**Kick-off: folding spray quadcopter**

Our crop-spraying contractors work small, steep or wet fields where a tractor can't go. They want an electric quadcopter that sprays from its own tank, travels in a pickup and is run by a crew of two. We plan 200 a year. It is a mid-priced working machine: cost matters, but a crash costs more.

**Work**
- Carry 62 L, taken as 62 kg of liquid.
- Weigh 49 kg ready to fly, with battery and an empty tank.
- Rotors and structure must stand 508 N of full thrust at each rotor, for a few seconds at a time.
- Spray up to 20 L/min in total. Droplet size must be adjustable in flight from 80 to 250 µm.
- Hover fully loaded for 5 minutes with a fifth of the charge left.

**Battery**
- Use the contractors' 66.6 V, 30 Ah pack. Its body is 104 mm long, 300 mm wide and 328 mm high, and it weighs 13.5 kg. It has an upright groove in each end of its width, with a small square barb in the left one, and a blade connector at the back. It must change without tools.

**Handling**
- Fold by hand, without tools, to fit a 1.4 m square of truck bed.
- No single slip or failed catch may let an arm fold in flight, and the machine must refuse to start with an arm unlocked.
- Filler no higher than 1 m above the ground.
- The tank must come out for repair without taking off arms or covers.
- The pilot must see how much liquid is left.

**Environment**
- Pesticide, dust, rain and daily hosing down. Electrics to IP67.
- Rough field tracks: keep everything except the landing gear at least 50 mm off the ground. Survive a loaded touchdown at 1 m/s.

Processes, suppliers and layout are open. Please come back with a layout, the load cases behind it, and a plain verdict on each point above.

---

I start with the weight, because everything hangs on it. My mass list in kg is frame 9.8, skids 1.8, four arms 13.6, four rotors 5.5, tank 3.7, spray gear 3.0, battery 13.5, and covers and electronics 4.7. That is about 56 kg, not 49. I size the lift for what I expect to build: 56 + 62 = 118 kg, or 289 N a rotor in a loaded hover. The 508 N of full thrust is then 1.75 times hover.

**Rotors that the battery can feed**

A 1,370 mm propeller sweeps 1.47 m². At 289 N its ideal power is 289^1.5 / √(2 × 1.225 × 1.47) = 2.6 kW. I allow 4 kW at the battery, or 60 A a rotor and about 250 A in all. Four fifths of 30 Ah then lasts 5.8 minutes. Ideal power rises as the diameter falls, so 1.0 m propellers would draw about 340 A and last 4.2 minutes. They lose.

The rotors stand about 1.60 m apart along the machine and 1.64 m across, which leaves about 230 mm between neighbouring discs.

I drive each rotor directly. If full thrust comes at 3,000 rpm, hover is near 2,260 rpm. With 90% of 4 kW at the shaft, the torque is 15 N m in hover and 27 N m at full thrust. The outrunner gives 19 N m rated and 33 N m peak, so a reducer would only add wear. Two 6003 bearings, 32 mm between centres, carry the rotor, and the lower one takes the thrust.

The blades are injection moulded in PA6-CF30, a carbon-filled nylon, 1,600 a year, half of each hand. A solid 11 mm shank would cool slowly and could trap voids, so a skin is moulded over a spar of the same nylon. A 250 g blade with its centre of mass 0.27 m out pulls 0.25 × 0.27 × 314² = 6.7 kN at 3,000 rpm. Its eye therefore has a bronze bush on a 12 mm hardened pin, held in shear by both hub and cap.

**Arms that pass each other**

Arms that fold downward would hit the ground: they are 735 mm long and the frame's middle is 554 mm up. So they fold sideways through 130° and lie along the rails. Two arms on one side would collide in one plane. I tilt both fold planes 17.5° to the rails, which puts them 564 × sin 17.5° = 170 mm apart. Front arms lie beside the rail and below it, rear arms beside it and above, each in a sprung nylon clip. The blades fold back along the arms. Folded, the machine is about 1.03 m long over motors and spray heads and 1.2 m wide over the blade tips.

The arm is a 50 × 46 mm woven carbon tube. At the socket's mouth it sees 508 N × 0.673 m = 342 N m, or 98 MPa. At the cross-pin holes it would see 120 MPa even if the socket took nothing there. Woven carbon stands several times that.

The hinge is a milled 6061 fork with a 12 mm pin beside the tube, so the cables run straight through. A sprung hook grips a catch pin, and its pivot is placed so that the load draws it shut. A ball-lock pin through hook and socket keeps the hook from opening. A Hall switch reads a magnet in the hook and blocks arming while it is open.

**A frame round the tank**

Standing on the rails, at about 590 mm, a 62 L box of 360 × 456 mm would be 378 mm high, and its cap would end above 1 m. Slung below, the tank could come out only by lifting the machine off it. So it drops through the frame: 330 mm wide between rails 360 mm apart, and wider above. The cap tops out at about 856 mm. The spare 15 mm a side carries cables.

The liquid sits about 60 mm ahead of the rotors' centre. The battery stands behind the tank, 172 mm behind that centre, and the other 42 kg balance about 25 mm behind it. The empty machine so balances (13.5 × 172 + 42 × 25) / 56 = 60 mm behind the centre. Emptying the tank therefore moves the balance by some 62 × (60 + 60) / 118 = 63 mm, or 8% of the 800 mm lever to the rotors.

Each rail is a 70 × 30 × 2 mm box in 6063-T6. Its weakest section is at the 15 mm holes for the tank bolts: 508 N × 0.76 m = 386 N m on 4,720 mm³, or 82 MPa at most, against a yield of about 170. Milled plugs, bedded in epoxy, stop the hinge bolts from crushing the ends. At each corner a milled bracket hands the arm's moment to a folded cross member through two dowels. I estimate 265 N m there, or 3.3 kN a dowel at 81 mm spacing.

The tank is rotomoulded HDPE. That suits 200 a year and a hollow shape with moulded-in inserts. It rests on two bearers over four 200 kg beam load cells, which weigh the remaining liquid. Four bolts, turned from under the rails, free it.

**Drops by disc, not by nozzle**

A pressure nozzle ties droplet size to flow. A spinning disc lets me set the two apart, so one 74 mm disc hangs under each rear rotor. Two diaphragm pumps of 12 L/min feed them through 12 mm hoses inside the rear arms.

The disc motor sets a limit. Liquid leaving at rim speed needs a torque of mass flow × ω × r². On the rated 0.15 N m, a disc passes 10 L/min up to about 6,300 rpm, but only 4.2 L/min at 15,000 rpm. Fine drops therefore mean low rates. High rates normally go with coarse drops, but your brief doesn't say so. Please tell me whether low rates will do here; if not, the discs need motors of 0.36 N m at 15,000 rpm.

**Making it 200 times**

Hinges, sockets and mounts are milled, since 800 a year doesn't call for casting tools. Trays and radar brackets are laser-cut and bent. Motor bases, bells and shafts and the atomizer bodies are turned. Pods, lids, clips, stalks and discs are moulded. The four ASA covers are the hardest tools to justify at 200 each, but the lower two need screw towers, and all need close-fitting rims, that a formed sheet wouldn't give. Stators, magnet rings, disc motors, bearings, pumps, valves and sensors are bought, and the battery is given.

**Wiring, assembly and service**

Two 7 mm leads an arm pass through the hinge, with four loose turns in the tube to feed the fold. Those of the front arms first run along the rails' inner faces. No arm lead has a fuse, because a blown one would drop the machine. Boards are potted and have sealed plugs; covers and pods only shed water and have drains. A safety switch shuts all rotor gate drivers with no software.

Frame, skids and load cells go together first, then trays, arms, propellers, covers, tank and battery. With its pod off, four screws free a motor controller. The battery slides down two guides and is held by one catch, freed by thumb.

**Verdicts**

- 62 L: met by estimate, with about 69 L to the brim. About 0.7 L stays below the outlet and must be tipped out.
- 49 kg: missed, at about 56 kg. I see no cheap way to take 7 kg out of the 42 kg that aren't battery, so I ask you: will 56 kg do?
- 508 N a rotor: tube, rails and motor torque have margin on paper. All four rotors together draw about 620 A, which the pack's maker must confirm for three seconds. Hinge, corner joints and blade root are to be tested; I estimate 64 to 80 MPa in the blade's shank. That is high for a damp glass-filled nylon, which breaks at about 110 MPa and would let the blade flutter from 3,300 rpm, only 10% above full speed. The carbon-filled one stands about 150 MPa damp. If it is only half as stiff again in twist, flutter starts at 3,300 × √1.5 = 4,000 rpm. An overspeed test must prove both before release. The controllers' capacitors exceed their ripple rating during the three seconds at full thrust. One burst should not overheat them: their ripple follows the torque, so three seconds heat them like (27 / 15)² × 3 = 10 seconds of hover, and they take minutes to warm. Repeated bursts are to be tested, and the capacitors' maker must allow the overload, or the board needs more of them.
- Hover: 5.8 minutes calculated, to be tested.
- 20 L/min: to be tested. The pumps are rated for 24, but hoses and valves cost pressure, and each disc takes its 10 L/min only up to about 6,300 rpm.
- 80 to 250 µm: to be tested, with the fine end at reduced flow.
- Battery: met; the given pack fits, with 0.3 mm a side in its guides, and changes without tools.
- Crew of two: with the battery out, each lifts 21 kg onto the truck; a trial must show that they manage.
- Folding: met, about 1.03 × 1.2 m. The front arms must fold first and open last, or the rear arms' spray stalks hit them. The machine must also stand with the battery out and only the rear pair folded. Its 42 kg balance about 25 mm behind the rotors' centre with the arms open, and folding that pair moves 11 kg about 1,080 mm forward: 11 × 1,080 / 42 - 25 = 258 mm ahead of the centre. Feet at 250 mm would let it tip onto its nose, so the skids' front feet touch the ground at about 330 mm. They stay over 100 mm clear of the folded spray discs.
- Arm locks: missed in part. The ball-lock pin stops the hook from slipping open, and the switch blocks a start with the hook open. But both locks rely on the same hook, so a broken one would free the arm, and nothing senses a missing pin. The ball-lock pin must also pass through the fork, lengthened to reach it, and be sized to hold the arm without the hook; a second switch must block a start while the pin is missing. This is still to be worked out: the pin stands about 15 mm outside the fork's cheeks, longer cheeks and a longer pin must clear the other arms as they fold, and the switch needs a place and a lead.
- Filler: met, 856 mm.
- Tank removal: met, by four bolts, hoses and harness.
- Liquid left: met by the load cells; accuracy to be tested.
- Ground clearance: met, 65 mm under the drain knob.
- 1 m/s touchdown: to be tested. The skids have no dampers, so I expect up to 230 kg on one load cell, above its 200 kg rating but below its safe 300 kg. That is 13 times a cell's load at rest. The skids' 30 × 2 mm legs yield at about 320 N m, or 3.2 kN on a foot 100 mm out: only 11 times theirs. They may bend, so thicker legs or dampers must be worked out before the drop test.
- IP67, hosing and pesticide: to be tested.
- Cost: not costed; this must be done before tools are ordered.

**Open points**

The model that follows doesn't have these changes yet:
- Arm pins with their forks and switches: they hold up release.
- Thicker skid legs or dampers: to be worked out before the drop test.
- Stronger disc motors: needed only if low rates won't do for fine drops; I need your answer.
- Weight: I need your answer before tools are ordered.

design.py (build123d, millimetres) builds the pieces and their assembly, and ends with product, the parts list, where each made piece names the folder of its shop programs. Its other words: bodies: what moves as one, the first standing still; joins: how the copies of a body hold; joints: a tree, each at 0 in the pose drawn; stops: copies that meet at the end of a range; followers: pushed along until they touch; springs: their two ends; cables: drawn only; order: each copy with the way it comes from, and how far; show: about six seconds of the product at work; limbs: a latch, tab or flap that bends as part of its piece; carries: the load of its use; yearly: how many are made in a year; spec: the ratings, loads, sizes and flows of such a product; drives: what moves each axis; tools: tool points with their payload; balances: it walks, flies, swims or balances; tolerances: datums, sizes and fits that matter, by piece. Part 1 of 4:

FILE: design.py
"""Folding 62 L spray quadcopter. The nose points to +x; the right-hand side is -y."""

import math
from collections import namedtuple
from functools import cache

from build123d import *


# ---------------------------------------------------------------- layout
frame_z, frame_slope = 554, 10.5  # middle of the rails; the nose is down
rail_l, rail_h, rail_w, rail_wall = 656, 70, 30, 2
rail_in = 180  # half the clear width of the frame
rail_out, rail_mid, rail_end, rail_top = rail_in + rail_w, rail_in + rail_w / 2, rail_l / 2, rail_h / 2
hinge_u, fold_tilt = 282, 7  # hinge blocks along the rail; the fold planes rise toward the nose
skew = frame_slope + fold_tilt
arm_sweep, arm_l = 50, 735  # from the keel; hinge to rotor
fold_angle = 180 - arm_sweep
rotor_lean, prop_d, prop_heading = 1, 1370, 51
tube_d, tube_wall = 50, 2
wall = 2.5  # covers
draft, shut_draft = 1, 3  # on walls, and on the edges where a mould's halves shut on each other

ADD, CUT = Mode.ADD, Mode.SUBTRACT
FOOT = (Align.CENTER, Align.CENTER, Align.MIN)
UP, DOWN = (0, 0, 1), (0, 0, -1)
BOTH = (-1, 1)
FLIP = Rot(180, 0, 0)


def sin(angle):
    return math.sin(math.radians(angle))


def cos(angle):
    return math.cos(math.radians(angle))


def tan(angle):
    return math.tan(math.radians(angle))


def spot(frame, *point):
    """A point of a local frame, in the frame above it."""
    return (frame * Pos(*point)).position


def way(frame, *direction):
    return spot(frame, *direction) - frame.position


RAIL = Pos(0, 0, frame_z) * Rot(0, frame_slope, 0)  # u along the rails, y across, w square to them


# ---------------------------------------------------------------- features
def outline(corners, plane=Plane.XY):
    """A sketch through corners (x, y) or (x, y, radius)."""
    with BuildSketch(plane) as sketch:
        Polygon(*[c[:2] for c in corners], align=None)
        for c in corners:
            if len(c) > 2:
                fillet(sketch.vertices().sort_by_distance((c[0], c[1], 0))[0], c[2])
    return sketch.sketch


def oblong(x0, x1, y0, y1, radius=0):
    return [(x, y, radius) if radius else (x, y) for x, y in ((x0, y0), (x1, y0), (x1, y1), (x0, y1))]


def mirrored(half):
    """The whole outline of one that is given for y > 0."""
    return [*half, *[(c[0], -c[1], *c[2:]) for c in half[::-1]]]


def grown(corners, by):
    """An outline with every side moved outward."""
    turn = math.copysign(1, sum(a[0] * b[1] - b[0] * a[1] for a, b in zip(corners, corners[1:] + corners[:1])))
    out = []
    for a, b, c in zip(corners[-1:] + corners, corners, corners[1:] + corners[:1]):
        n, m = (Vector(q[1] - p[1], p[0] - q[0]).normalized() * turn for p, q in ((a, b), (b, c)))
        p, outer = Vector(b[0], b[1]) + (n + m) * (by / (1 + n.dot(m))), math.copysign(1, n.cross(m).Z * turn)
        out.append((p.X, p.Y, *[r + outer * by for r in b[2:] if r + outer * by > 0]))
    return out


def slab(corners, start, end, along="Z", mode=ADD, taper=0):
    """Extrudes an outline from start to end, narrowing by taper degrees. Its corners are (x, y) along Z, (x, z) along Y, (y, z) along X."""
    plane = lambda at: {"X": Plane.YZ.offset(at), "Y": Plane.XZ.offset(-at), "Z": Plane.XY.offset(at)}[along]
    if taper:
        loft([outline(corners, plane(start)), outline(grown(corners, -abs(end - start) * tan(taper)), plane(end))], ruled=True, mode=mode)
    else:
        extrude(outline(corners, plane(start)), abs(end - start), dir=(plane(end).origin - plane(start).origin).normalized(), mode=mode)


def brick(x0, x1, y0, y1, z0, z1, mode=ADD):
    with Locations(((x0 + x1) / 2, (y0 + y1) / 2, (z0 + z1) / 2)):
        Box(abs(x1 - x0), abs(y1 - y0), abs(z1 - z0), mode=mode)


def peg(at, toward, d, length, mode=ADD, taper=0):
    """A round boss or hole that narrows by taper degrees a side."""
    with Locations(Plane(at, z_dir=toward)):
        if taper:
            Cone(d / 2, d / 2 - length * tan(taper), length, align=FOOT, mode=mode)
        else:
            Cylinder(d / 2, length, align=FOOT, mode=mode)


def turned(profile, mode=ADD, at=Location()):
    """Revolves a profile of (radius, z) about Z."""
    revolve(outline(profile, Plane(at * Plane.XZ.location)), Axis(at.position, way(at, *UP)), mode=mode)


Bore = namedtuple("Bore", "kind at way d depth")  # through, blind, flat, ream, ream blind, tap (blind), tap through, sink
PITCH = {2.5: 0.45, 3: 0.5, 4: 0.7, 5: 0.8, 6: 1, 8: 1.25, 10: 1.5}
CLEAR = {3: 3.4, 4: 4.5, 5: 5.5, 6: 6.6, 8: 9}


def drill(holes):
    cutters = []
    for h in holes:
        plane = Plane(h.at, z_dir=h.way)
        cutters.append(Solid.make_cone(h.d / 2, h.d / 2 - h.depth, h.depth, plane) if h.kind == "sink" else Solid.make_cylinder(h.d / 2, h.depth, plane))
        if h.kind == "tap":
            cutters.append(Solid.make_cylinder((h.d - PITCH[h.d]) / 2, h.depth + 2.5 * PITCH[h.d], plane))
        if h.kind == "ream blind":
            cutters += [Solid.make_cylinder(h.d / 2 - 0.15, h.depth + 1, plane), Solid.make_cone(h.d / 2 - 0.15, 0, (h.d / 2 - 0.15) * tan(20), plane.offset(h.depth + 1))]
    add(cutters, mode=CUT)


def inside_corners(part, least=40):
    """The edges at which two faces meet in a hollow that turns by so many degrees or more."""
    sides = {}
    for face in part.faces():
        for edge in face.edges():
            sides.setdefault(edge, []).append((face.normal_at(edge @ 0.5), edge % 0.5))
    return [edge for edge, ((a, along), *other) in sides.items() for b, _ in other if a.get_angle(b) >= least and a.cross(b).dot(along) < 0]


def flange(sheet, a, b, angle, t, radius, corners):
    """Bends a flange up from the edge a-b of a sheet that lies to its left. Its outline is (along from the middle, out)."""
    a, b = sheet.from_local_coords(a), sheet.from_local_coords(b)
    along = (b - a).normalized()
    axis = Axis(a + sheet.z_dir * (t + radius if angle > 0 else -radius), along * -math.copysign(1, angle))
    revolve(Face(Wire.make_polygon([a, b, b + sheet.z_dir * t, a + sheet.z_dir * t])), axis, abs(angle))
    start = Plane((a + b) / 2, -along, sheet.z_dir)
    plane = Plane(Face.make_rect(1, 1, start).rotate(axis, abs(angle)).center(), -along, sheet.z_dir.rotate(axis, abs(angle)))
    extrude(outline(corners, plane), t, dir=plane.z_dir)
    return plane


def faceted(side, half_width, facets=(), inset=0.0, radius=0.0):
    """A convex body: a side outline (x, z), half its width, and facets through three points each, on both sides."""
    middle = sum((Vector(x, 0, z) for x, z in side), Vector()) / len(side)
    planes = [((a[0], 0, a[1]), (b[0], 0, b[1]), (a[0], 1, a[1])) for a, b in zip(side, side[1:] + side[:1])]
    for points in (((0, half_width, 0), (1, half_width, 0), (0, half_width, 1)), *facets):
        planes += [[(x, s * y, z) for x, y, z in points] for s in BOTH]
    with BuildPart() as body:
        with Locations(middle):
            Box(1600, 1600, 1600)
        for a, b, c in ([Vector(p) for p in points] for points in planes):
            out = (b - a).cross(c - a).normalized()
            out *= math.copysign(1, out.dot(a - middle))
            split(bisect_by=Plane(a - out * max(inset, radius), z_dir=out), keep=Keep.BOTTOM)
        if radius > inset:
            offset(amount=radius - inset, kind=Kind.ARC)
    return body.part


# ---------------------------------------------------------------- standard parts, by their ISO sizes
HEADS = {"ISO4762": {3: (5.5, 3), 4: (7, 4), 5: (8.5, 5), 6: (10, 6)},
         "ISO7380": {3: (5.7, 1.65), 4: (7.6, 2.2), 5: (9.5, 2.75), 6: (10.5, 3.3), 8: (14, 4.4), 10: (17.5, 5.5)},
         "ISO10642": {5: (11.2, 3.1), 6: (13.4, 3.7)}, "TAPPING": {2.9: (5.5, 2.4), 4.2: (8, 3.5)}, "FLAT": {6: (14, 1.5)}}
BEARINGS = {"6003": (17, 22.8, 35, 10), "625": (5, 8.5, 16, 5)}
CLINCH = {3: (4.2, 6.3, 1.5), 4: (5.4, 7.9, 2)}  # shank, body, height
INSERTS = {5: (9, 13, 11.5, 9.5), 6: (11, 16, 13.5, 11.5)}  # body, flange, length, thread


@cache
def make_screw(standard, d, length):
    across, high = HEADS[standard][d]
    r, tip = across / 2, 0.4 * d * (standard == "TAPPING") or 0.1 * d
    head = {"ISO10642": [(d / 2, -high), (r, 0)],
            "ISO7380": [(d / 2, 0), (r, 0), (r, 0.3 * high), (0.5 * r, high)], "TAPPING": [(d / 2, 0), (r, 0), (r, 0.55 * high), (0.65 * r, high)]}.get(standard, [(d / 2, 0), (r, 0), (r, high)])
    top = head[-1][1]
    with BuildPart() as screw:
        turned([(0, -length), (d / 2 - tip, -length), (d / 2, -length + tip * (2 if standard == "TAPPING" else 1)), *head, (0, top)])
        with BuildSketch(Plane.XY.offset(top)):
            RegularPolygon(0.45 * d if standard == "ISO4762" else 0.33 * d, 6)
        extrude(amount=-0.55 * max(high, d / 2), mode=CUT)
    return screw.part


@cache
def make_ring(bore, outside, z0, z1):
    """Washers, spacers, gaskets and hoses."""
    with BuildPart() as ring:
        turned(oblong(bore / 2, outside / 2, z0, z1))
    return ring.part


@cache
def make_o_ring(bore, cord):
    with BuildPart() as ring:
        Torus((bore + cord) / 2, cord / 2)
    return ring.part


@cache
def make_knurled_pin(d, length):
    """The knurl goes in last, and bites into the mouth of a reamed hole."""
    r, knurl = d / 2, min(6, 0.6 * length)
    with BuildPart() as pin:
        turned([(0, 0), (r - 0.5, 0), (r, 0.8), (r, length - knurl), (r + 0.04, length - knurl + 0.5), (r + 0.04, length), (0, length)])
    return pin.part


@cache
def make_dowel(d, length):
    """Tolerance m6."""
    r = d / 2 + 0.008
    with BuildPart() as pin:
        turned([(0, 0), (r - 0.4, 0), (r, 1), (r, length - 1), (r - 0.4, length), (0, length)])
    return pin.part


@cache
def make_nut(d, flats, high, dome=0):
    with BuildPart() as nut:
        with BuildSketch():
            RegularPolygon(flats / 2, 6, major_radius=False)
        extrude(amount=high)
        if dome:
            turned([(0, high), (flats / 2 - 0.2, high), (flats / 2 - 0.2, dome, flats / 2 - 0.5), (0, dome)])
        peg((0, 0, 0), UP, d, 0.6 * dome or high, CUT)
    return nut.part


@cache
def make_clinch_nut(d):
    shank, body, high = CLINCH[d]
    with BuildPart() as nut:
        turned([(d / 2, -0.9), (shank / 2, -0.9), (shank / 2, 0), (body / 2, 0), (body / 2, high), (d / 2, high)])
    return nut.part


def insert_profile(d, inset=0):
    """An insert's outside from its face inward, or with inset the boss that covers it."""
    body, across, length, _ = INSERTS[d]
    r, lip = body / 2 + inset, (across - body) / 2
    face = [(0, inset - 1), (r + lip - inset / 3 + 1, inset - 1)] if inset else [(0, 0), (across / 2, 0)]
    return [*face, (r, lip + 2 * inset / 3), (r, length + inset, 2 + inset), (0, length + inset)]


@cache
def make_insert(d):
    """Blind and knurled. Its flange bears on the piece that is screwed to it, so the screw's pull never reaches the plastic."""
    with BuildPart() as insert:
        turned(insert_profile(d))
        peg((0, 0, 0), UP, d, INSERTS[d][3], CUT)
    return insert.part


@cache
def make_bearing(size, outer):
    bore, shoulder, outside, wide = BEARINGS[size]
    r0, r1, r2 = shoulder / 2 + 0.1, outside / 2 - (shoulder - bore) / 2, outside / 2
    with BuildPart() as ring:
        turned([(r0, 0.3), (r1, 0.3), (r1, 0), (r2, 0), (r2, wide), (r1, wide), (r1, wide - 0.3), (r0, wide - 0.3)] if outer else oblong(bore / 2, shoulder / 2, 0, wide))
    return ring.part


# ---------------------------------------------------------------- frame
hinge_bolts = [(h, s * z) for h, z in ((-38, 14), (26, 19)) for s in BOTH]  # in the hinge block
window_h, window_d = (-12, 14), 30  # cable way into each arm
hinge_dowels, dowel_d, dowel_in = (-40, 40), 6, 6  # they take the arm's twist off the bolts
plug_from, plug_play, plug_screws = 228, 0.3, ((238, 0), (320, 7))  # (u, inboard): a straight driver passes the skid
plug_mid = rail_mid + plug_play  # each plug lies against the wall that carries its hinge block
frame_screws = [(u, plug_mid - inboard) for u, inboard in plug_screws]  # for the trays above and the legs below
clip_u, clip_screw_z = 72, 14.5
cell_u, cell_y, cell_size, cell_pitch, cell_foot = (-4, 140), 194, (54, 22, 6), 40, 14  # load cells
cell_screws = [u + s * cell_pitch / 2 for u in cell_u for s in BOTH]
seat_screws = (-104, -50)
tank_bolts, bolt_way_d = (35, 101), 15  # they hang clear through the rail, and are turned from under it
battery_x, guide_screw_z = -172, 26
tie_x, tie_t, tie_h, tie_screw_z, tie_way = -112, 3, 72, 27, 21  # middle cross member
rivet_nut_d = 7


def on_rail(h, z):
    """A point of the front hinge block as (u, w) of the rail."""
    return hinge_u + h * cos(skew) - z * sin(skew), h * sin(skew) + z * cos(skew)


def rail_z(x):
    return frame_z - x * tan(frame_slope)


def to_rail(x, z):
    p = spot(RAIL.inverse(), x, 0, z)
    return p.X, p.Z


def cable_window(end, y0, y1):
    with BuildSketch(Plane.XZ.offset(-y0)) as window:
        u, w = on_rail(sum(window_h) / 2, 0)
        with Locations((end * u, end * w)):
            SlotCenterToCenter(window_h[1] - window_h[0], window_d, rotation=skew)
    extrude(window.sketch, y1 - y0, dir=(0, 1, 0), mode=CUT)


tie_screw_x = tie_x - 20
rivet_nuts = [(x, rail_z(x) + s * z) for x, z in ((battery_x, guide_screw_z), (tie_screw_x, tie_screw_z)) for s in BOTH]  # (x, z)
clip_screws = [(end * clip_u - z * sin(skew), z * cos(skew)) for end in BOTH for z in (-clip_screw_z, clip_screw_z)]


def rail_holes(side):
    out, y, bolts = (0, side, 0), side * rail_w / 2, [on_rail(*b) for b in hinge_bolts]
    return [*[Bore("through", (end * u, -y, end * w), out, CLEAR[6], rail_w) for end in BOTH for u, w in bolts],
            *[Bore("through", (u, -y, w), out, d, deep) for u, w in clip_screws for d, deep in ((10, rail_wall), (CLEAR[4], rail_w))],
            *[Bore("through", (u, -y, w), out, rivet_nut_d, rail_wall) for u, w in (to_rail(*p) for p in rivet_nuts)],
            *[Bore("through", (end * u, y, end * w), (0, -side, 0), dowel_d + 0.1, rail_wall) for end in BOTH for u, w in (on_rail(h, 0) for h in hinge_dowels)],
            *[Bore("through", (end * u, side * (y - rail_mid), s * rail_top), (0, 0, -s), CLEAR[6], rail_wall) for s in BOTH for end in BOTH for u, y in frame_screws],
            *[Bore("through", (u, side * (cell_y - rail_mid), rail_top), DOWN, rivet_nut_d, rail_wall) for u in (*seat_screws, *cell_screws)]]


@cache
def make_rivet_nut():
    """As it is set: the shank bulges behind the rail's wall."""
    r = rivet_nut_d / 2
    with BuildPart() as nut:
        turned([(2.5, 0), (r + 0.04, 0), (r + 0.04, -rail_wall), (r + 1.2, -rail_wall), (r + 1.2, -rail_wall - 1.5), (r, -rail_wall - 2), (r, -11), (2.5, -11)])
    return nut.part


rail_edge, rail_opening = 0.3, 10  # the ends are broken, and so are the rims of openings this wide or wider, for cables and fingers


@cache
def make_rail(side):
    with BuildPart() as rail:
        Box(rail_l, rail_w, rail_h)
        fillet(rail.edges().filter_by(Axis.X), rail_wall)
        Box(rail_l, rail_w - 2 * rail_wall, rail_h - 2 * rail_wall, mode=CUT)
        for end in BOTH:
            cable_window(end, -rail_w, rail_w)
        for u in tank_bolts:
            peg((u, side * (cell_y - rail_mid), -rail_top), UP, bolt_way_d, rail_h, CUT)
        drill(rail_holes(side))
        ends, outside = ([rail.faces().sort_by(axis)[k] for axis in axes for k in (0, -1)] for axes in ([Axis.X], [Axis.Y, Axis.Z]))
        rims = [face.outer_wire() for face in ends] + [rim for face in outside for rim in face.inner_wires() if round(rim.length / math.pi) >= rail_opening]
        chamfer([edge for rim in rims for edge in rim.edges()], rail_edge)
    return rail.part


plug_w, plug_y = rail_top - rail_wall - plug_play, rail_w / 2 - rail_wall - plug_play
plug_lead_w, plug_chamfer = 3, 1.2
plug_holes = [*[Bore("through", (u, -plug_y, w), (0, 1, 0), CLEAR[6], 2 * plug_y) for u, w in (on_rail(*b) for b in hinge_bolts)],
              *[Bore("tap", (u, y, s * plug_w), (0, 0, -s), 6, 14) for s in BOTH for u, inboard in plug_screws for y in sorted({-inboard, inboard})],
              *[Bore("ream", (u, -plug_y, w), (0, 1, 0), dowel_d, 2 * plug_y) for u, w in (on_rail(h, 0) for h in hinge_dowels)],
              Bore("through", (rail_end, 0, plug_lead_w), (-1, 0, 0), 5, 26)]


@cache
def make_rail_plug():
    """Takes the squeeze of the hinge bolts. It is bedded in epoxy, which fills the play that a raw extrusion needs."""
    with BuildPart() as plug:
        slab([(plug_from, -plug_w, 4), (259, -plug_w, 2), (259, -23, 5), (305, -23, 5), (305, -plug_w, 2), (rail_end, -plug_w, 2),
              (rail_end, plug_w, 2), (290, plug_w, 2), (290, 23, 5), (248, 16, 5), (248, plug_w, 2), (plug_from, plug_w, 4)], -plug_y, plug_y, "Y")
        chamfer([edge for face in plug.faces().filter_by(Axis.Y) for edge in face.edges()], plug_chamfer)
        cable_window(1, -rail_w, rail_w)
        drill(plug_holes)
    return plug.part


cross_t, cross_r, cross_lip, cross_half, cross_lip_y = 3, 3, 20, 157, 134  # end cross members and their corner brackets
cross_bend, web_u = cross_t + cross_r, rail_end - cross_t
lip_u, lip_screws = rail_end + cross_r + 11, (-100, 100)
corner_t, corner_web_t, corner_from, corner_in, corner_half, corner_notch = 13, 7, 293, 60, 34, (302, 17)
corner_floor_t = 3  # the floor of the pocket between the dowels carries 3.3 kN of shear at full thrust
# The dowels carry the moment. Their holes are drilled and reamed through member and bracket screwed together, which then stay a marked set
corner_screws, corner_dowels, corner_dowel_d = [(y, s * 19.5) for y in (68, 149) for s in BOTH], (68, 149), 8  # (y, w)
corner_holes = [*[Bore("through", (u, rail_in, s * w), (0, -1, 0), CLEAR[6], corner_t) for u, w in (on_rail(*b) for b in hinge_bolts[2:]) for s in BOTH],
                *[Bore("tap through", (web_u - corner_web_t, y, w), (1, 0, 0), 6, corner_web_t) for y, w in corner_screws]]
corner_dowel_holes = [Bore("ream", (web_u, y, 0), (-1, 0, 0), corner_dowel_d, corner_web_t) for y in corner_dowels]
cross_dowel_holes = [Bore("ream", (rail_end, s * y, 0), (-1, 0, 0), corner_dowel_d, cross_t) for y in corner_dowels for s in BOTH]


@cache
def make_cross_member(reamed=True):
    w, web = rail_top - cross_bend, Plane((web_u, 0, 0), (0, 1, 0), (1, 0, 0))
    lip = [(-cross_lip_y, 0), (cross_lip_y, 0), (cross_lip_y, cross_lip - 8), (cross_lip_y - 14, cross_lip), (14 - cross_lip_y, cross_lip), (-cross_lip_y, cross_lip - 8)]
    with BuildPart() as member:
        slab(oblong(-cross_half, cross_half, -w, w, 3), web_u, rail_end, "X")
        for s in BOTH:
            flange(web, (s * cross_lip_y, s * w), (-s * cross_lip_y, s * w), 90, cross_t, cross_r, lip)
        drill([Bore("through", (rail_end, y, 0), (-1, 0, 0), 32, cross_t) for y in (-38, 0, 38)])
        if reamed:
            drill(cross_dowel_holes)
        drill([Bore("through", (rail_end, s * y, z), (-1, 0, 0), CLEAR[6], cross_t) for y, z in corner_screws for s in BOTH])
        drill([Bore("through", (lip_u, y, rail_top), DOWN, CLINCH[4][0], rail_h) for y in lip_screws])
    return member.part


@cache
def make_corner_bracket(reamed=True):
    """Hands an arm's lifting moment from the hinge bolts to the cross member. It serves all four corners."""
    with BuildPart() as bracket:
        brick(corner_from, web_u, rail_in - corner_t, rail_in, -corner_half, corner_half)
        slab(mirrored([(rail_in, corner_half), (160, corner_half, 10), (140, 27, 20), (corner_in, 27, 6)]), web_u - corner_web_t, web_u, "X")
        slab(oblong(79, 138, -17, 17, 8), web_u - corner_web_t, web_u - corner_floor_t, "X", CUT)
        brick(corner_from, corner_notch[0], rail_in - corner_t, rail_in, -corner_notch[1], corner_notch[1], CUT)
        drill(corner_holes)
        if reamed:
            drill(corner_dowel_holes)
    return bracket.part


@cache
def make_middle_tie():
    y, web = rail_in - 2 * tie_t, Plane((tie_x - tie_t, 0, 0), (0, 1, 0), (1, 0, 0))
    with BuildPart() as tie:
        slab(oblong(-y, y, -tie_h / 2, tie_h / 2), tie_x - tie_t, tie_x, "X")
        for s in BOTH:
            flange(web, (s * y, -s * tie_h / 2), (s * y, s * tie_h / 2), -90, tie_t, tie_t, [(-tie_h / 2, 0), (tie_h / 2, 0), (tie_h / 2, 22, 3), (-tie_h / 2, 22, 3)])
            slab([(s * 126, -tie_way, 6), (s * rail_out, -tie_way), (s * rail_out, tie_way), (s * 126, tie_way, 6)], tie_x, tie_x - 40, "X", CUT)
        drill([Bore("through", (tie_screw_x, -rail_in, s * tie_screw_z), (0, 1, 0), CLEAR[5], 2 * rail_in) for s in BOTH])
    return tie.part


# Landing gear
skid_d, skid_wall, skid_r, skid_splay = 30, 2, 75, 12  # splay; one radius for all bends
leg_u, leg_w, leg_y, leg_rake = 287, -55, 191, 11  # on each leg's axis, near its top end in the socket
leg_way = Vector(sin(leg_rake), cos(leg_rake) * tan(skid_splay), -cos(leg_rake)).normalized()
leg_top, leg_bolt = -8, 26  # along the leg
leg_bolt_way = Vector(-cos(leg_rake), 0, -sin(leg_rake))
leg_flange_w, leg_screw_w, leg_face = -57, -47, 223
leg_flute, flute_w, flute_deep = ((301, -50), (313, -114)), 6, 2.5  # along the boss's outer face
skid_corners = [(-405, 266), (-405, -64), (-194, 100), (184, 100), (373, -34), (420, 146), (273, 360)]  # (x, z); the front feet reach forward, so that it stands with only the rear arms folded
SKID = Plane((0, leg_y, leg_w), (1, 0, 0), (0, -cos(skid_splay), -sin(skid_splay)))  # the left skid's plane, on the rail


def leg_point(along, hand=1):
    p = Vector(leg_u, leg_y, leg_w) + leg_way * along
    return Vector(p.X, hand * p.Y, p.Z)


def leg_socket_holes(hand):
    head = leg_point(leg_bolt, hand) - leg_bolt_way * 18
    return [*[h for u, y in frame_screws for h in (Bore("through", (u, hand * y, leg_screw_w), UP, CLEAR[6], 12), Bore("flat", (u, hand * y, leg_screw_w - 70), UP, 11, 70))],
            Bore("flat", leg_point(leg_top + 90, hand), leg_point(0, hand) - leg_point(1, hand), skid_d + 0.3, 90),
            Bore("flat", head - leg_bolt_way * 14, leg_bolt_way, 11, 14), Bore("through", head, leg_bolt_way, CLEAR[6], 6),
            Bore("tap", head + leg_bolt_way * 30, leg_bolt_way, 6, 16.5)]


@cache
def make_leg_socket(hand):
    with BuildPart() as socket:
        boss = [(245, leg_flange_w), (250, -85), (275, -114), (321, -105), (312, leg_flange_w)]
        slab([(plug_from, -rail_top), (231, -50), (*boss[0], 6.5), *boss[1:4], (*boss[4], 6.5), (322, leg_flange_w), (rail_end, -52), (rail_end, -rail_top)], hand * 171, hand * (rail_out - 1), "Y")
        slab(boss, hand * 171, hand * leg_face, "Y")
        slab([(u + s * flute_w / 2, w) for s in BOTH for u, w in leg_flute[::s]], hand * leg_face, hand * (leg_face - flute_deep), "Y", CUT)
        drill(leg_socket_holes(hand))
    return socket.part


def skid_points():
    """The corners of the skid's centre line in its own plane, from the rear socket to the front one."""
    ends = [(s * leg_point(leg_top).X, leg_point(leg_top).Z) for s in BOTH]
    corners = [to_rail(*c) for c in skid_corners]
    for k, s in ((0, -1), (-1, 1)):
        corners[k] = (s * (leg_u + (leg_w - corners[k][1]) * tan(leg_rake)), corners[k][1])
    return [(u, (w - leg_w) / cos(skid_splay)) for u, w in (ends[0], *corners, ends[1])]


def skid_holes():
    """Cross holes for both bolts; they are wide enough for the skid to serve on either side."""
    at, across = SKID.to_local_coords(leg_point(leg_bolt)), SKID.to_local_coords(leg_point(leg_bolt) + leg_bolt_way) - SKID.to_local_coords(leg_point(leg_bolt))
    ways = [Vector(s * across.X, across.Y, 0).normalized() for s in BOTH]
    return [Bore("through", Vector(s * at.X, at.Y, 0) - toward * skid_d / 2, toward, 7.5, skid_d) for s, toward in zip(BOTH, ways)]


@cache
def make_skid():
    """Bent from solution-treated tube, and then aged to T6."""
    with BuildPart() as skid:
        with BuildLine() as path:
            FilletPolyline(*skid_points(), radius=skid_r)
        with BuildSketch(Plane(path.wire() @ 0, z_dir=path.wire() % 0)):
            Circle(skid_d / 2)
            Circle(skid_d / 2 - skid_wall, mode=CUT)
        sweep(path=path.wire())
        drill(skid_holes())
    return skid.part


# ---------------------------------------------------------------- fold hinge and latch
block_h, fork_gap = 80, 62
block_from, block_to = -53, 91
pin_at, pin_d, pin_offset = (26, -72), 12, 36  # the pin stands beside the tube
pin_head_d, pin_head, pin_washer_t = 18, 3, 1.6
socket_h, socket_root, socket_l, socket_rib = 58, -17, 62, 12
bush_d, bush_l, bush_flange_d, bush_flange = 15, 12, 22, 1.9
latch_m, latch_a, catch_a, catch_d, latch_pin_d = 42, 34, -4, 8, 6  # latch
latch_t, latch_open, latch_spring_a = 10, 13, 55
latch_pivot = (latch_a, latch_m - 2.5)  # inside the line of the catch pin's pull, which so draws the hook shut
safety_at, safety_d, safety_out = (22, 45), 5, 32  # a ball-lock pin through socket and latch is the second lock
magnet_m, magnet_d, magnet_t, hook_nose = 48.5, 4, 2, -15.5
tube_play, fork_pocket = 0.06, 24  # the tube's ends are ground
clamp_screws_a, clamp_screw_m, cross_pin_a, tube_seat = (34, 53), -33, 45, -11
slit, saw_d = 2, 63
SOCKET = Pos(*pin_at) * Rot(0, 0, -arm_sweep) * Pos(0, pin_offset)  # in the block: a along the arm, m across it
CATCH = spot(SOCKET, catch_a, latch_m, 0)
sensor_h, sensor_screw_z, sensor_eye, sensor_eye_d = 62, 9, 78, 7
hook_play, buffers, buffer_d, buffer_t, buffer_seat = 0.2, [(23.5, s * 22) for s in BOTH], 10, 3, 2.4  # hard buffers press the arm into its hook with 35 N m
block_holes = [*[Bore("tap", (h, 0, z), (0, -1, 0), 6, 13.5) for h, z in hinge_bolts],
               Bore("ream", (*pin_at, block_h / 2), DOWN, pin_d, block_h), Bore("ream", (CATCH.X, CATCH.Y, block_h / 2), DOWN, catch_d, block_h),
               *[Bore("flat", (*pin_at, s * block_h / 2), (0, 0, -s), pin_head_d + 0.5, pin_head) for s in BOTH],
               *[Bore("tap", (sensor_h, 0, s * sensor_screw_z), (0, -1, 0), 3, 7) for s in BOTH], Bore("flat", (sensor_eye, 0, 0), (0, -1, 0), sensor_eye_d, 10),
               *[Bore("ream blind", (h, 0, 0), (0, -1, 0), dowel_d, dowel_in) for h in hinge_dowels],
               *[Bore("flat", spot(SOCKET, socket_root, *p), way(SOCKET, -1, 0, 0), buffer_d + 1, buffer_seat) for p in buffers],
               Bore("flat", spot(SOCKET, socket_root, 0, 0), way(SOCKET, -1, 0, 0), 28, 60)]


@cache
def make_hinge_block():
    half = fork_gap / 2
    with BuildPart() as block:
        slab([(block_from, 0), (block_from, -30, 8), (pin_at[0], -93, 16), (block_to, -28, 9), (block_to, 0)], -block_h / 2, block_h / 2)
        with Locations(SOCKET * Pos(socket_root, 0)):
            Box(80, 220, fork_gap, align=(Align.MIN, Align.CENTER, Align.CENTER), mode=CUT)
        extrude(outline(oblong(-24, 18, -25, 25, 8.5), Plane(SOCKET * Pos(socket_root, 0) * Plane.YZ.location)), -fork_pocket, mode=CUT)
        slab(oblong(-47, 3.2, -half, half, 6.5), -20, -100, "Y", CUT)  # its edge stops the folded arm
        slab(oblong(-27, 16, -19, 19, 6.5), -16, 0, "Y", CUT)
        for s in BOTH:
            slab([(-42, -10, 6.5), (-42, -26, 6.5), (-2, -56, 6.5), (48, -56, 6.5), (68, -34, 6.5), (68, -10, 6.5)], s * block_h / 2, s * (block_h / 2 - 3), mode=CUT)
        drill(block_holes)
    return block.part


socket_holes = [Bore("ream", (0, -pin_offset, socket_h / 2), DOWN, bush_d, socket_h), Bore("ream", (*latch_pivot, socket_rib), DOWN, latch_pin_d, 2 * socket_rib),
                Bore("through", (*safety_at, socket_rib), DOWN, safety_d + 0.1, 2 * socket_rib),
                Bore("ream", (cross_pin_a, 0, socket_h / 2), DOWN, 6, socket_h), Bore("flat", (latch_spring_a, socket_h / 2, 0), (0, -1, 0), 7.5, 1.5),
                *[Bore("through", (a, clamp_screw_m, socket_rib), DOWN, CLEAR[5], socket_rib) for a in clamp_screws_a],
                *[Bore("tap through", (a, clamp_screw_m, 0), DOWN, 5, socket_rib) for a in clamp_screws_a]]
socket_slit = [(46, -53.5), (120, -53.5)]  # path of the slitting saw
cable_bore, cable_chamfer, cross_pin_l = 42, 2, socket_h / 2 - tube_d / 2 + tube_wall  # the cross pins end flush with the tube's bore


@cache
def make_arm_socket():
    r = socket_h / 2
    with BuildPart() as socket:
        slab([(socket_root, r), (socket_root, -26), (-16, -52, 15.5), (16, -52, 14), (16, r)], -r, r)
        with BuildSketch(Plane.YZ.offset(16)) as barrel:
            Circle(r - 0.2)
            with Locations((-39, 0)):
                Rectangle(39 + r, 2 * socket_rib, align=(Align.MIN, Align.CENTER))
            fillet([v for v in barrel.vertices() if abs(Vector(v).length - r + 0.2) < 0.01], 4.1)
        extrude(amount=socket_l - 16)
        slab([(13, -39), (13, -46.5), (16, -41), (16, -39), (socket_l, -39), (socket_l, r), (latch_a + 8, r, 4.5), (latch_a + 8, latch_m + 8, 7.5), (16, latch_m + 8, 5), (16, r), (13, r)], -socket_rib, socket_rib)
        brick(16, socket_l, r, 60, -latch_t / 2 - 0.2, latch_t / 2 + 0.2, CUT)
        slab(oblong(-30, 10, -r + bush_l, r - bush_l, 4.5), -28, -60, "Y", CUT)
        peg((tube_seat, 0, 0), (1, 0, 0), tube_d, socket_l - tube_seat, CUT)
        peg((socket_l - 0.8, 0, 0), (1, 0, 0), tube_d, 0.8, CUT, -45)
        peg((socket_root, 0, 0), (1, 0, 0), cable_bore, 10, CUT)
        peg((socket_root + cable_chamfer, 0, 0), (-1, 0, 0), cable_bore, cable_chamfer, CUT, -45)
        with BuildSketch(Plane.XY.offset(-slit / 2)):
            SlotArc(Edge.make_line(*socket_slit), saw_d)
        extrude(amount=slit, mode=CUT)
        drill(socket_holes)
    return socket.part


pin_l, pin_play = block_h - 2 * pin_head, 0.03
pin_profile = [(pin_d / 2 - 0.8, 0), (pin_d / 2 - pin_play / 2, 1), (pin_d / 2 - pin_play / 2, pin_l), (pin_head_d / 2, pin_l), (pin_head_d / 2, pin_l + pin_head)]
pin_hole, pin_key, pin_key_depth = Bore("tap", (0, 0, 0), UP, 6, 10), 6, 4


@cache
def make_hinge_pin():
    """Hardened and ground; a key in its head holds it while its screw is tightened."""
    with BuildPart() as pin:
        turned([(0, 0), *pin_profile, (0, pin_l + pin_head)])
        drill([pin_hole])
        with BuildSketch(Plane.XY.offset(pin_l + pin_head)):
            RegularPolygon(pin_key / 2, 6, major_radius=False)
        extrude(amount=-pin_key_depth, mode=CUT)
        peg((0, 0, pin_l + pin_head), DOWN, pin_key, pin_key_depth + 1, CUT)
    return pin.part


bush_bore = pin_d + 0.05
bush_profile = [(bush_d / 2 - 0.5, -bush_l), (bush_d / 2 + 0.02, -bush_l + 0.8), (bush_d / 2 + 0.02, 0), (bush_flange_d / 2, 0), (bush_flange_d / 2, bush_flange - 1), (bush_flange_d / 2 - 1, bush_flange)]


@cache
def make_hinge_bush():
    with BuildPart() as bush:
        turned([(bush_bore / 2, -bush_l), *bush_profile, (bush_bore / 2, bush_flange)])
    return bush.part


latch_spring_m, latch_spring_seat, latch_spring_d, latch_spring_wire, latch_spring_free = socket_h / 2 - 1.5, 52, 7, 0.9, 32
latch_holes = [Bore("ream", (*latch_pivot, latch_t / 2), DOWN, latch_pin_d + 0.05, latch_t), Bore("through", (*safety_at, latch_t / 2), DOWN, safety_d + 0.3, latch_t),
               Bore("flat", (latch_spring_a, 49, 0), (0, 1, 0), 7.5, latch_spring_seat - 49), Bore("flat", (hook_nose, magnet_m, 0), (1, 0, 0), magnet_d + 0.1, magnet_t)]


@cache
def make_latch():
    """A hook behind the catch pin, with a ramp that lets it fall in by itself; a thumb on the tail frees it."""
    face, back, side = catch_a - catch_d / 2 - hook_play, latch_m + catch_d / 2 + 0.2, socket_h / 2
    with BuildPart() as latch:
        slab([(face, latch_m - 3), (face, back, 2.2), (4, back, 3), (10, side, 1.5), (17, side, 1.5), (26, 32.5, 6), (43, 32.5, 4), (49, 49, 3), (96, 49), (100, 41, 2), (106, 41, 2),
              (108, 54, 4), (56, 57, 40), (-2, 55, 6), (hook_nose, 53.5, 2), (hook_nose, 45.5), (-10, latch_m - 3)], -latch_t / 2, latch_t / 2)
        drill(latch_holes)
    return latch.part


@cache
def make_lock_sensor():
    """Hall switch. Its snout looks through the block at the magnet in the hook: 3 mm off when shut, 10 when the hook rides on its pin."""
    with BuildPart() as sensor:
        peg((sensor_eye, 0, 0), (0, -1, 0), sensor_eye_d - 0.4, 12)
        split(bisect_by=Plane(SOCKET * Pos(socket_root - 0.3, 0) * Plane.YZ.location), keep=Keep.BOTTOM)
        slab(oblong(sensor_h - 4, 86, -13, 13, 2), 0, 6, "Y")
        drill([Bore("through", (sensor_h, 0, s * sensor_screw_z), (0, 1, 0), CLEAR[3], 6) for s in BOTH])
    return sensor.part


@cache
def make_safety_pin():
    """Its balls spring out under the socket's lower ear."""
    r = safety_d / 2 - 0.03
    with BuildPart() as pin:
        turned([(0, -2 * socket_rib - 4), (r - 0.6, -2 * socket_rib - 4), (r, -2 * socket_rib - 3), (r, 0), (3.5, 0), (3.5, 8), (5.5, 10), (5.5, 13), (2, 13), (2, 15), (0, 15)])
    return pin.part


clip_reach, clip_w, clip_base, clip_drop = pin_offset - pin_at[1], 20, 4.5, (hinge_u - clip_u) * sin(skew)
clip_bore, clip_r, clip_mouth, clip_root, clip_hinge, clip_open = 25.2, 29.7, 58, 162, 144, 6  # radii, and angles from the mouth; the jaws hold 75 N damp and 120 dry, or 17 to 28 N m at the hinge


def on_clip(radius, angle, *rounded):
    return -clip_reach - radius * cos(angle), -clip_drop + radius * sin(angle), *rounded


def clip_arc(radius, start, end, corners):
    half = (end - start) / corners / 2
    return [on_clip(radius, start), *[on_clip(radius / cos(half), start + (2 * k + 1) * half, radius - 0.3) for k in range(corners)], on_clip(radius, end)]


@cache
def make_arm_clip():
    """Holds a folded arm. Its base lies on the rail at y = 0, and its jaws open toward -y."""
    lip, inner, outer = [(38, clip_mouth + 7), (39.4, clip_mouth + 3), (38, clip_mouth + 1)], clip_screw_z - 2, clip_screw_z + 2
    side = [*[on_clip(*p) for p in lip], *clip_arc(clip_bore, clip_mouth, 360 - clip_mouth, 4), *[on_clip(r, -a) for r, a in lip[::-1]], *clip_arc(clip_r, -clip_mouth - 11, -clip_root, 2),
            (-14, -outer), (-1, -outer), (-1, outer), (-14, outer), *clip_arc(clip_r, clip_root, clip_mouth + 11, 2)]
    with BuildPart() as clip:
        slab(mirrored([(24, 19), (16, 26.8), (0, 27), (-16, 26.8), (-24, 19)]), 0, -clip_base, "Y", taper=40)
        slab([(-25, 0.3 - clip_base), (0, -clip_base), (25, 0.3 - clip_base), (0, -9)], -30, 30, mode=CUT)  # draft
        for s in BOTH:
            slab(side, 0, s * clip_w / 2, "X", taper=0.6)
            for window in ([(-clip_base, inner), (-clip_base, -inner), (-35.5, -inner, 0.6), (-12.3, inner)], [(-20.2, -outer, 0.6), (-39.3, -outer), (-78.3, -58.3), (-78.3, -65.8)]):
                slab(window, 0, s * (clip_w / 2 + 1), "X", CUT, -0.6)
        for s in BOTH:
            peg((0, -1, s * clip_screw_z), (0, -1, 0), 8, 13.5)
            peg((0, 0, s * clip_screw_z), (0, -1, 0), 3.3, 13, CUT, 0.5)
    return clip.part


# ---------------------------------------------------------------- arm and motor; the origin is where the tube's axis meets the rotor's
arm_rise = math.degrees(math.asin(cos(arm_sweep) * sin(fold_tilt - rotor_lean)))  # of the tube against the rotor's plane
arm_roll = math.degrees(math.asin(sin(arm_sweep) * sin(fold_tilt - rotor_lean) / cos(arm_rise)))  # of the rotor against the hinge pin
key_s = -104  # a screw keys the mount to the tube
collar_s, collar_half, collar_shift, tube_end = (-128, -55), 36, 7, -60
deck_z, deck_step, deck_boss = (27, 34), -85, 4
collar_screws, collar_screw_t, slit_from = (-114, -94), 30, 19
motor_screws = [(30 * cos(a), 30 * sin(a)) for a in range(45, 360, 90)]  # 4 x M5 on 60
tower_at = mirrored([(28, 50.5), (-36, 51)])
esc_l, esc_w, esc_t, esc_screws = 100, 86, 2, mirrored([(45, 19), (-38, 37)])
wing_x, wing_y = (-27, 19), 52  # the board's wings carry cans between the pod's towers
esc_plan = mirrored([(esc_l / 2, esc_w / 2, 3), (wing_x[1], esc_w / 2, 2), (wing_x[1], wing_y, 3), (wing_x[0], wing_y, 3), (wing_x[0], esc_w / 2, 2), (-esc_l / 2, esc_w / 2, 3)])
esc_pads, esc_test, esc_plugs, esc_lead_d = (-29.5, 28), (-27.5, -38), {"signal": (-44, 0), "tool": (-42.5, 21), "valve": (-44, -17)}, 5.2
esc_pins, esc_coils, esc_can_d, can_pitch = {"signal": 4, "tool": 8, "valve": 2}, [(43.5, -37), (-43, 26.5)], 10, 11
esc_cans = mirrored([(x + k * can_pitch, y) for x, y, count in ((-15, 36.5, 5), (-20.5, 46, 4)) for k in range(count)])
land_x, land_half, pad_t, pad_gap = (-27.5, 39.5), 15, 1, 0.8  # the deck's land lies behind all the transistors
phase_holes, phase_d, phase_way_d = [(-33, t) for t in (-10, 0, 10)], 5, 8  # the motor's three pins plug into the board through the deck
phase_seat_d, phase_nose_d, phase_barrel_d, phase_land_d = 7, 6.2, 6.4, 6.5
phase_sleeve_d, phase_sleeve_l, phase_barrel_l = phase_way_d - 0.2, 6.5, 6
sink_s, sink_h, sink_screws = (-127, -86), 26, [(-104, -26), (-104, 26)]
pilot_d, pilot_floor, key_seat = 42, 29.5, 1


@cache
def make_arm_tube():
    with BuildPart() as tube:
        r, bore, end = (tube_d - tube_play) / 2, tube_d / 2 - tube_wall, arm_l + tube_end
        turned([(bore, tube_seat), (r - 0.8, tube_seat), (r, tube_seat + 1.5), (r, end - 1.5), (r - 0.8, end), (bore, end)], at=Rot(0, 90, 0))
        peg((cross_pin_a, 0, socket_h / 2), DOWN, 6.2, socket_h, CUT)
        for s in BOTH:  # two keyholes, so that one tube serves every arm
            peg((arm_l + key_s, 0, 0), (0, s * cos(arm_roll), sin(arm_roll)), 5.1, tube_d, CUT)
    return tube.part


def collar_z(end):
    """Middle, underside and top of the collar; end is 1 at the front and -1 at the rear."""
    middle = -end * collar_shift
    return middle, middle - 32, middle + 31


def tube_axis(end):
    return Vector(cos(arm_rise), 0, end * sin(arm_rise))


def key_at(end):
    return tube_axis(end) * key_s - Vector(0, collar_half - key_seat, 0)


def mount_holes(end):
    middle, under, top = collar_z(end)
    return [*[h for p in motor_screws for h in (Bore("through", (*p, deck_z[0]), UP, CLEAR[5], 7), Bore("sink", (*p, deck_z[0]), UP, 11.4, 3))],
            *[Bore("tap through", (*p, deck_z[0]), UP, 4, 7) for p in tower_at], *[Bore("tap through", (*p, deck_z[0] - deck_boss), UP, 3, 7 + deck_boss) for p in esc_screws],
            *[Bore("through", (*p, deck_z[0]), UP, phase_way_d, 7) for p in phase_holes], *[Bore("tap", (*p, top), DOWN, 4, 7) for p in sink_screws],
            Bore("flat", key_at(end) - Vector(0, key_seat, 0), (0, 1, 0), 11, key_seat), Bore("tap through", key_at(end), (0, 1, 0), 5, collar_half - key_seat - tube_d / 2 + 0.2),
            *[h for s in collar_screws for h in (Bore("flat", (s, collar_screw_t, under), UP, 9, 16), Bore("through", (s, collar_screw_t, under), UP, CLEAR[5], 32),
                                                 Bore("tap", (s, collar_screw_t, middle), UP, 5, 13))]]


deck_land = mirrored([(50, 24, 4), (land_x[1], 24, 2), (land_x[1], land_half, 6.5), (land_x[0], land_half, 2)])
pad_plan = oblong(*land_x, -land_half, land_half, 3)


@cache
def make_motor_mount(end):
    middle, under, top = collar_z(end)
    with BuildPart() as mount:
        slab([(collar_s[0], under), (collar_s[1], under), (collar_s[1], deck_z[1]), (deck_step, deck_z[1]), (deck_step, top), (collar_s[0], top)], -collar_half, collar_half, "Y")
        for s in BOTH:
            slab([(s * collar_half, under), (s * (collar_half - 14), under), (s * collar_half, under + 14)], *collar_s, "X", CUT)
        slab(mirrored([(52, 36, 4), (29.5, 55.5, 6), (-41, 55.5, 6), (collar_s[1], collar_half, 8.5), (collar_s[1] - 8, collar_half)]), *deck_z)
        slab(deck_land, deck_z[0], deck_z[0] - deck_boss + pad_gap)
        for p in esc_screws:
            peg((*p, deck_z[0]), DOWN, 7, deck_boss)
        peg((0, 0, pilot_floor), UP, pilot_d, deck_z[1] - pilot_floor, CUT)
        peg(tube_axis(end) * tube_end, -tube_axis(end), tube_d, 80, CUT)
        peg(tube_axis(end) * (collar_s[1] + 3), -tube_axis(end), 42, 10, CUT)
        brick(*collar_s, slit_from, collar_half, middle - slit / 2, middle + slit / 2, CUT)
        drill(mount_holes(end))
    return mount.part


sink_profile = [(34, 0), (34, sink_h - 3), (32, sink_h), (31, sink_h), (31, 4), (21, 4), (21, sink_h), (18.5, sink_h), (18.5, 4), (10.5, 4), (10.5, sink_h), (8.5, sink_h), (8.5, 4), (1, 4), (1, sink_h)]
sink_profile += [(-t, z) for t, z in sink_profile[::-1]]
sink_holes = [Bore("through", (*p, 4), DOWN, CLEAR[4], 4) for p in sink_screws]


@cache
def make_heat_sink():
    """Sheds the motor controller's heat, which comes to it through the mount."""
    with BuildPart() as sink:
        slab(sink_profile, *sink_s, "X")
        drill(sink_holes)
    return sink.part


@cache
def make_motor_board():
    with BuildPart() as board:
        slab(esc_plan, 0, esc_t)
        drill([Bore("through", (*p, 0), UP, d, esc_t) for points, d in ((esc_screws, 3.2), (phase_holes, phase_land_d), ([*mirrored([esc_pads]), esc_test], esc_lead_d)) for p in points])
    return board.part

@cache
def make_phase_socket():
    """Its closed barrel is soldered into the motor board; its sleeve enters the deck and seals on the pin's nose."""
    barrel, sleeve, nose, bore, mouth = phase_barrel_d / 2, phase_sleeve_d / 2, phase_nose_d / 2, phase_d / 2, 0.2 - deck_boss
    with BuildPart() as socket:
        turned([(0, phase_barrel_l), (barrel, phase_barrel_l), (barrel, 0), (sleeve, 0), (sleeve, -phase_sleeve_l), (nose, -phase_sleeve_l), (nose, mouth), (bore, mouth),
                (bore, phase_barrel_l - 0.8), (0, phase_barrel_l - 0.8)])
    return socket.part


@cache
def make_gap_pad():
    """Drawn free; the board squeezes it by a fifth."""
    with BuildPart() as pad:
        slab(pad_plan, -pad_t, 0)
    return pad.part


pot_over, pot_rim, pot_well, pot_play, plug_h = 5, 1, 7, 0.3, 16  # each board is cast in resin in a mould of its own; only cans, sealed sockets and leads stand out of it


HEADERS = {2: (8.2, 7), 3: (8.4, 9), 4: (8.4, 11), 6: (12.8, 9.8), 8: (12.6, 11.8)}  # JST JWPF, by their pins


def potting(plan, thick, under, screws, tall):
    """The resin round a board, with a well at each screw. tall: the place and size of each part that stands through it."""
    slab(grown(plan, pot_rim), -under, thick + pot_over)
    slab(plan, 0, thick, mode=CUT)
    drill([Bore("through", (*p, -under), UP, pot_well + 0.2, under + thick + pot_over) for p in screws])
    for (x, y), (w, l) in tall:
        slab(oblong(x - w / 2, x + w / 2, y - l / 2, y + l / 2), thick, thick + pot_over, mode=CUT)


@cache
def make_motor_potting():
    """It stays clear of the deck, so four screws free the controller and bare those of the motor. The gap pad seals its window."""
    under = deck_boss - pot_play
    with BuildPart() as resin:
        potting(esc_plan, esc_t, under, esc_screws, [*[((x, -t), HEADERS[esc_pins[name]]) for name, (x, t) in esc_plugs.items()], *[(p, (8, 8)) for p in esc_coils]])
        slab(grown(deck_land, pot_play), -under, pot_play - pad_gap, mode=CUT)
        slab(grown(pad_plan, pot_play), -under, 0, mode=CUT)
        drill([Bore("through", (*p, 0), toward, d, deep) for p in phase_holes for toward, d, deep in ((DOWN, phase_sleeve_d, under), (UP, phase_barrel_d, phase_barrel_l))])
        drill([Bore("through", (*p, esc_t), UP, d, pot_over) for points, d in ((mirrored([esc_pads]), 7), (esc_cans, esc_can_d)) for p in points])
    return resin.part


pod_wall, pod_rim, pod_floor, pod_neck_floor, pod_step, pod_bevel = 2, 26, -34, -23, (6, 22), 5
pod_plan = mirrored([(64, 36), (31, 64), (-45, 64), (-84, 39)])
pod_posts, pod_lead, valve_s = mirrored([(-2, 11), (-36, 12)]), (-13, 0), 36
lid_top, lid_inset = 36.5, 6
tower_d, tower_floor = 13, 3.5
root_r, head_r = 0.8, 0.5  # the corners at the foot of a moulded screw tower, and round the screw's head in it
pod_drains, pod_drain_d = mirrored([(52, 30)]), 4
pod_notch_x, pod_notch_h = -80.5, 7


def pod_form(inset):
    with BuildPart() as form:
        slab(grown(pod_plan, -inset), pod_rim, pod_floor + inset, taper=draft)
        slab([(-100, pod_floor), (pod_step[1] + inset / 3, pod_floor), (pod_step[1] + inset / 3, pod_floor + inset), (pod_step[0] + inset / 3, pod_neck_floor + inset), (-100, pod_neck_floor + inset)], -70, 70, "Y", CUT)
        under_neck = [edge for edge in form.edges() if abs(edge.center().Y) > collar_half and pod_floor + inset + 1 < edge.center().Z < pod_neck_floor + inset + 1]
        chamfer(under_neck, pod_bevel - 0.6 * inset)
    return form.part


def pod_mouth():
    """The opening that the collar stands in."""
    with BuildPart() as mouth:
        slab(oblong(-110, collar_s[1] - 1, -collar_half - 0.5, collar_half + 0.5), pod_rim, pod_floor - 6, taper=-shut_draft)
    return mouth.part


def pod_notches():
    """A slot under the rim, on each side of the collar."""
    with BuildPart() as notches:
        for s in BOTH:
            slab(oblong(-90, pod_notch_x, s * (collar_half - 2), s * (collar_half + 10)), pod_rim, pod_rim - pod_notch_h, taper=shut_draft)
    return notches.part


@cache
def make_pod():
    with BuildPart() as pod:
        add(pod_form(0))
        add(pod_form(pod_wall), mode=CUT)
        fillet(inside_corners(pod.part), pod_wall / 2)
        for s, t in tower_at:
            floor = pod_floor if s > 0 else pod_neck_floor
            peg((s, t, deck_z[0]), DOWN, tower_d - 1, deck_z[0] - floor - 1.5, taper=-0.6)
        for p in pod_posts:
            peg((*p, pod_floor), UP, 7.6, pod_neck_floor - pod_floor + 1, taper=-draft)
        fillet(inside_corners(pod.part), root_r)
        for p in tower_at:
            peg((*p, deck_z[0] - tower_floor), DOWN, 8.2, 70, CUT, -0.6)
        fillet(inside_corners(pod.part), head_r)
        add(pod_mouth(), mode=CUT)
        add(pod_notches(), mode=CUT)
        for p in tower_at:
            peg((*p, deck_z[0]), DOWN, CLEAR[4], tower_floor, CUT)
        for p in pod_posts:
            peg((*p, pod_floor), UP, 3.3, pod_neck_floor - pod_floor, CUT)
        peg((*pod_lead, pod_neck_floor), UP, 8, pod_wall, CUT)
        peg((valve_s, 0, pod_floor), UP, 16.5, pod_wall, CUT)
        for p in pod_drains:
            peg((*p, pod_floor), UP, pod_drain_d, pod_wall, CUT)
    return pod.part


foot_d = 80


def lid_form(inset):
    with BuildPart() as form:
        slab(grown(pod_plan, -1.2 * inset), pod_rim, lid_top - inset, taper=math.degrees(math.atan2(lid_inset, lid_top - pod_rim)))
    return form.part


def lid_mouth():
    with BuildPart() as mouth:
        slab(oblong(-110, collar_s[1], -collar_half - 0.5, collar_half + 0.5), deck_z[1] + 0.3, pod_rim, taper=-shut_draft)
    return mouth.part


@cache
def make_pod_lid():
    """Clamped between the deck and the motor's base."""
    with BuildPart() as lid:
        add(lid_form(0))
        add(lid_form(pod_wall), mode=CUT)
        fillet(inside_corners(lid.part), pod_wall / 2)
        add(lid_mouth(), mode=CUT)
        turned([(0, deck_z[1]), (foot_d / 2 + 2, deck_z[1]), (foot_d / 2 + 6, lid_top - 1), (0, lid_top - 1)])
        peg((0, 0, deck_z[1]), UP, foot_d + 0.6, 6, CUT, -draft)
    return lid.part


@cache
def make_arm_lamp():
    with BuildPart() as lamp:
        slab(oblong(-43, 47, -19, 19, 8), pod_floor, pod_floor - 4)
        slab(oblong(8, 42, -14, 14, 8), pod_floor - 4, pod_floor - 7, taper=30)
        drill([Bore("through", (*p, pod_floor), DOWN, CLEAR[4], 4) for p in pod_posts])
    return lamp.part


# Outrunner, 24 slots and 28 poles
motor_d, base_z, base_floor, base_rim, tower_od, stator_z = 124, 39, 42.5, 49.5, 46, (51, 79)
winding, air_r, air_d, air_holes = 4.5, 50, 16, 14  # cooling air enters, and water leaves, through the base's floor
shaft_d, bearing_z, bearing_d, bearing_w = 17, (38, 70), 35, 10
ring_z, ring_step, ring_spigot, glue_gap = (50.5, 79), 72, 121, 0.04
bell_top, bell_screws, vents = 89, [(20 * cos(a), 20 * sin(a)) for a in range(45, 360, 90)], 12
base_under = [(pilot_d / 2 - 0.5, deck_z[1] - 2), (pilot_d / 2 - 0.03, deck_z[1] - 1.5), (pilot_d / 2 - 0.03, deck_z[1]), (foot_d / 2, deck_z[1]), (foot_d / 2, lid_top),
              (foot_d / 2 + 1.5, lid_top), (foot_d / 2 + 1.5, base_z), (motor_d / 2 - 1.5, base_z), (motor_d / 2, base_z + 1.5), (motor_d / 2, base_rim)]
base_over = [(tower_od / 2 - 0.6, bearing_z[1] + bearing_w), (tower_od / 2, bearing_z[1] + bearing_w - 0.8), (tower_od / 2, stator_z[0]), (25, stator_z[0]), (25, base_rim)]
seat_r, journal_r = bearing_d / 2 - 0.006, shaft_d / 2 + 0.003  # M7 and k5 for the 6003 bearings
base_bore = [(bearing_d / 2 + 0.5, deck_z[1] - 2), (seat_r, deck_z[1] - 1.5), (seat_r, bearing_z[0] + bearing_w), (15.5, bearing_z[0] + bearing_w),
             (15.5, bearing_z[1]), (seat_r, bearing_z[1]), (seat_r, bearing_z[1] + bearing_w - 0.5), (bearing_d / 2 + 0.5, bearing_z[1] + bearing_w)]
base_holes = [*[Bore("tap through", (*p, deck_z[1]), UP, 5, base_floor - deck_z[1]) for p in motor_screws], *[Bore("ream", (*p, deck_z[1]), UP, phase_seat_d, base_floor - deck_z[1]) for p in phase_holes],
              *[Bore("through", (p.X, p.Y, base_z), UP, air_d, base_floor - base_z) for p in (at.position for at in PolarLocations(air_r, air_holes).locations)]]


@cache
def make_motor_base():
    with BuildPart() as base:
        turned([*base_under, (motor_d / 2 - 2.5, base_rim), (motor_d / 2 - 2.5, base_floor), (25, base_floor), *base_over[::-1], *base_bore[::-1]])
        drill(base_holes)
    return base.part


@cache
def make_phase_pin():
    """Soldered on the end of a winding, and pressed into the base up to its collar."""
    seat, collar, nose, pin = phase_seat_d / 2 + 0.02, phase_sleeve_d / 2, phase_nose_d / 2 - 0.01, phase_d / 2 + 0.02
    board = deck_z[0] - deck_boss
    neck, tip = board + phase_sleeve_l + 0.5, board - phase_barrel_l + 1.3
    with BuildPart() as plug:
        turned([(0, tip), (pin - 0.6, tip), (pin, tip + 1), (pin, deck_z[0]), (nose, deck_z[0]), (nose, neck), (collar, neck), (collar, deck_z[1]), (seat, deck_z[1]), (seat, base_floor), (0, base_floor)])
    return plug.part


@cache
def make_stator():
    with BuildPart() as stator:
        turned([(tower_od / 2 + glue_gap, stator_z[0]), (36, stator_z[0]), (38, stator_z[0] - winding), (51, stator_z[0] - winding), (55, stator_z[0]), (55, stator_z[1]),
                (51, stator_z[1] + winding), (38, stator_z[1] + winding), (36, stator_z[1]), (tower_od / 2 + glue_gap, stator_z[1])])
        with Locations((0, 0, sum(stator_z) / 2)), PolarLocations(47, 24):
            Box(20, 1.6, 40, mode=CUT)
    return stator.part


@cache
def make_magnet_ring():
    with BuildPart() as ring:
        turned([(55.7, ring_z[0]), (motor_d / 2, ring_z[0]), (motor_d / 2, ring_step), (ring_spigot / 2 - glue_gap, ring_step), (ring_spigot / 2 - glue_gap, ring_z[1]), (55.7, ring_z[1])])
        with Locations((0, 0, sum(stator_z) / 2)), PolarLocations(55.7, 28):
            Box(5, 2, 32, mode=CUT)
    return ring.part


bell_r, bell_under, bell_hub, vent_floor = 63, 85, 81, 80
bell_profile = [(shaft_d / 2, bell_top), (46, bell_top), (bell_r, bell_top - 2), (bell_r, ring_step), (ring_spigot / 2, ring_step), (ring_spigot / 2, ring_z[1]), (58, ring_z[1]),
                (58, bell_under), (26, bell_under), (26, bell_hub), (11, bell_hub), (11, bearing_z[1] + bearing_w), (shaft_d / 2, bearing_z[1] + bearing_w)]
bell_holes = [Bore("tap through", (*p, bell_top), DOWN, 5, bell_top - bell_hub) for p in bell_screws]


@cache
def make_motor_bell():
    with BuildPart() as bell:
        turned(bell_profile)
        with BuildSketch(Plane.XY.offset(vent_floor)):
            with PolarLocations(0, vents):
                add(outline([(42, -7.5, 4.2), (70, -15, 0.5), (70, 15, 0.5), (42, 7.5, 4.2)]))
        extrude(amount=12, mode=CUT)
        drill(bell_holes)
    return bell.part


shaft_head_d, shaft_head, shaft_tip = 26, 2, bearing_z[0] + 0.4  # the screw clamps both inner rings and their spacer
shaft_profile = [(shaft_d / 2 - 0.6, shaft_tip), (journal_r, shaft_tip + 0.8), (journal_r, bearing_z[1] + bearing_w), (shaft_d / 2 + 0.02, bearing_z[1] + bearing_w + 0.5),
                 (shaft_d / 2 + 0.02, bell_top), (shaft_head_d / 2, bell_top), (shaft_head_d / 2, bell_top + shaft_head)]
shaft_hole = Bore("tap", (0, 0, shaft_tip), UP, 10, 17)


@cache
def make_motor_shaft():
    with BuildPart() as shaft:
        turned([(0, shaft_tip), *shaft_profile, (0, bell_top + shaft_head)])
        drill([shaft_hole])
    return shaft.part


spacer_bore, spacer_profile = shaft_d + 0.2, [(10.5, bearing_z[0] + bearing_w), (10.5, bearing_z[1])]


@cache
def make_bearing_spacer():
    """Backs the upper inner ring while the shaft is pressed in."""
    with BuildPart() as spacer:
        turned([*spacer_profile, *[(spacer_bore / 2, z) for _, z in spacer_profile[::-1]]])
    return spacer.part


# Folding propeller
pivot_r, post_d, pivot_d, hub_top, post_top, root_t, shim_t, cap_t = 43, 28, 12, 93, 97, 13, 1, 4
root_play, pivot_play = 0.2, 0.04
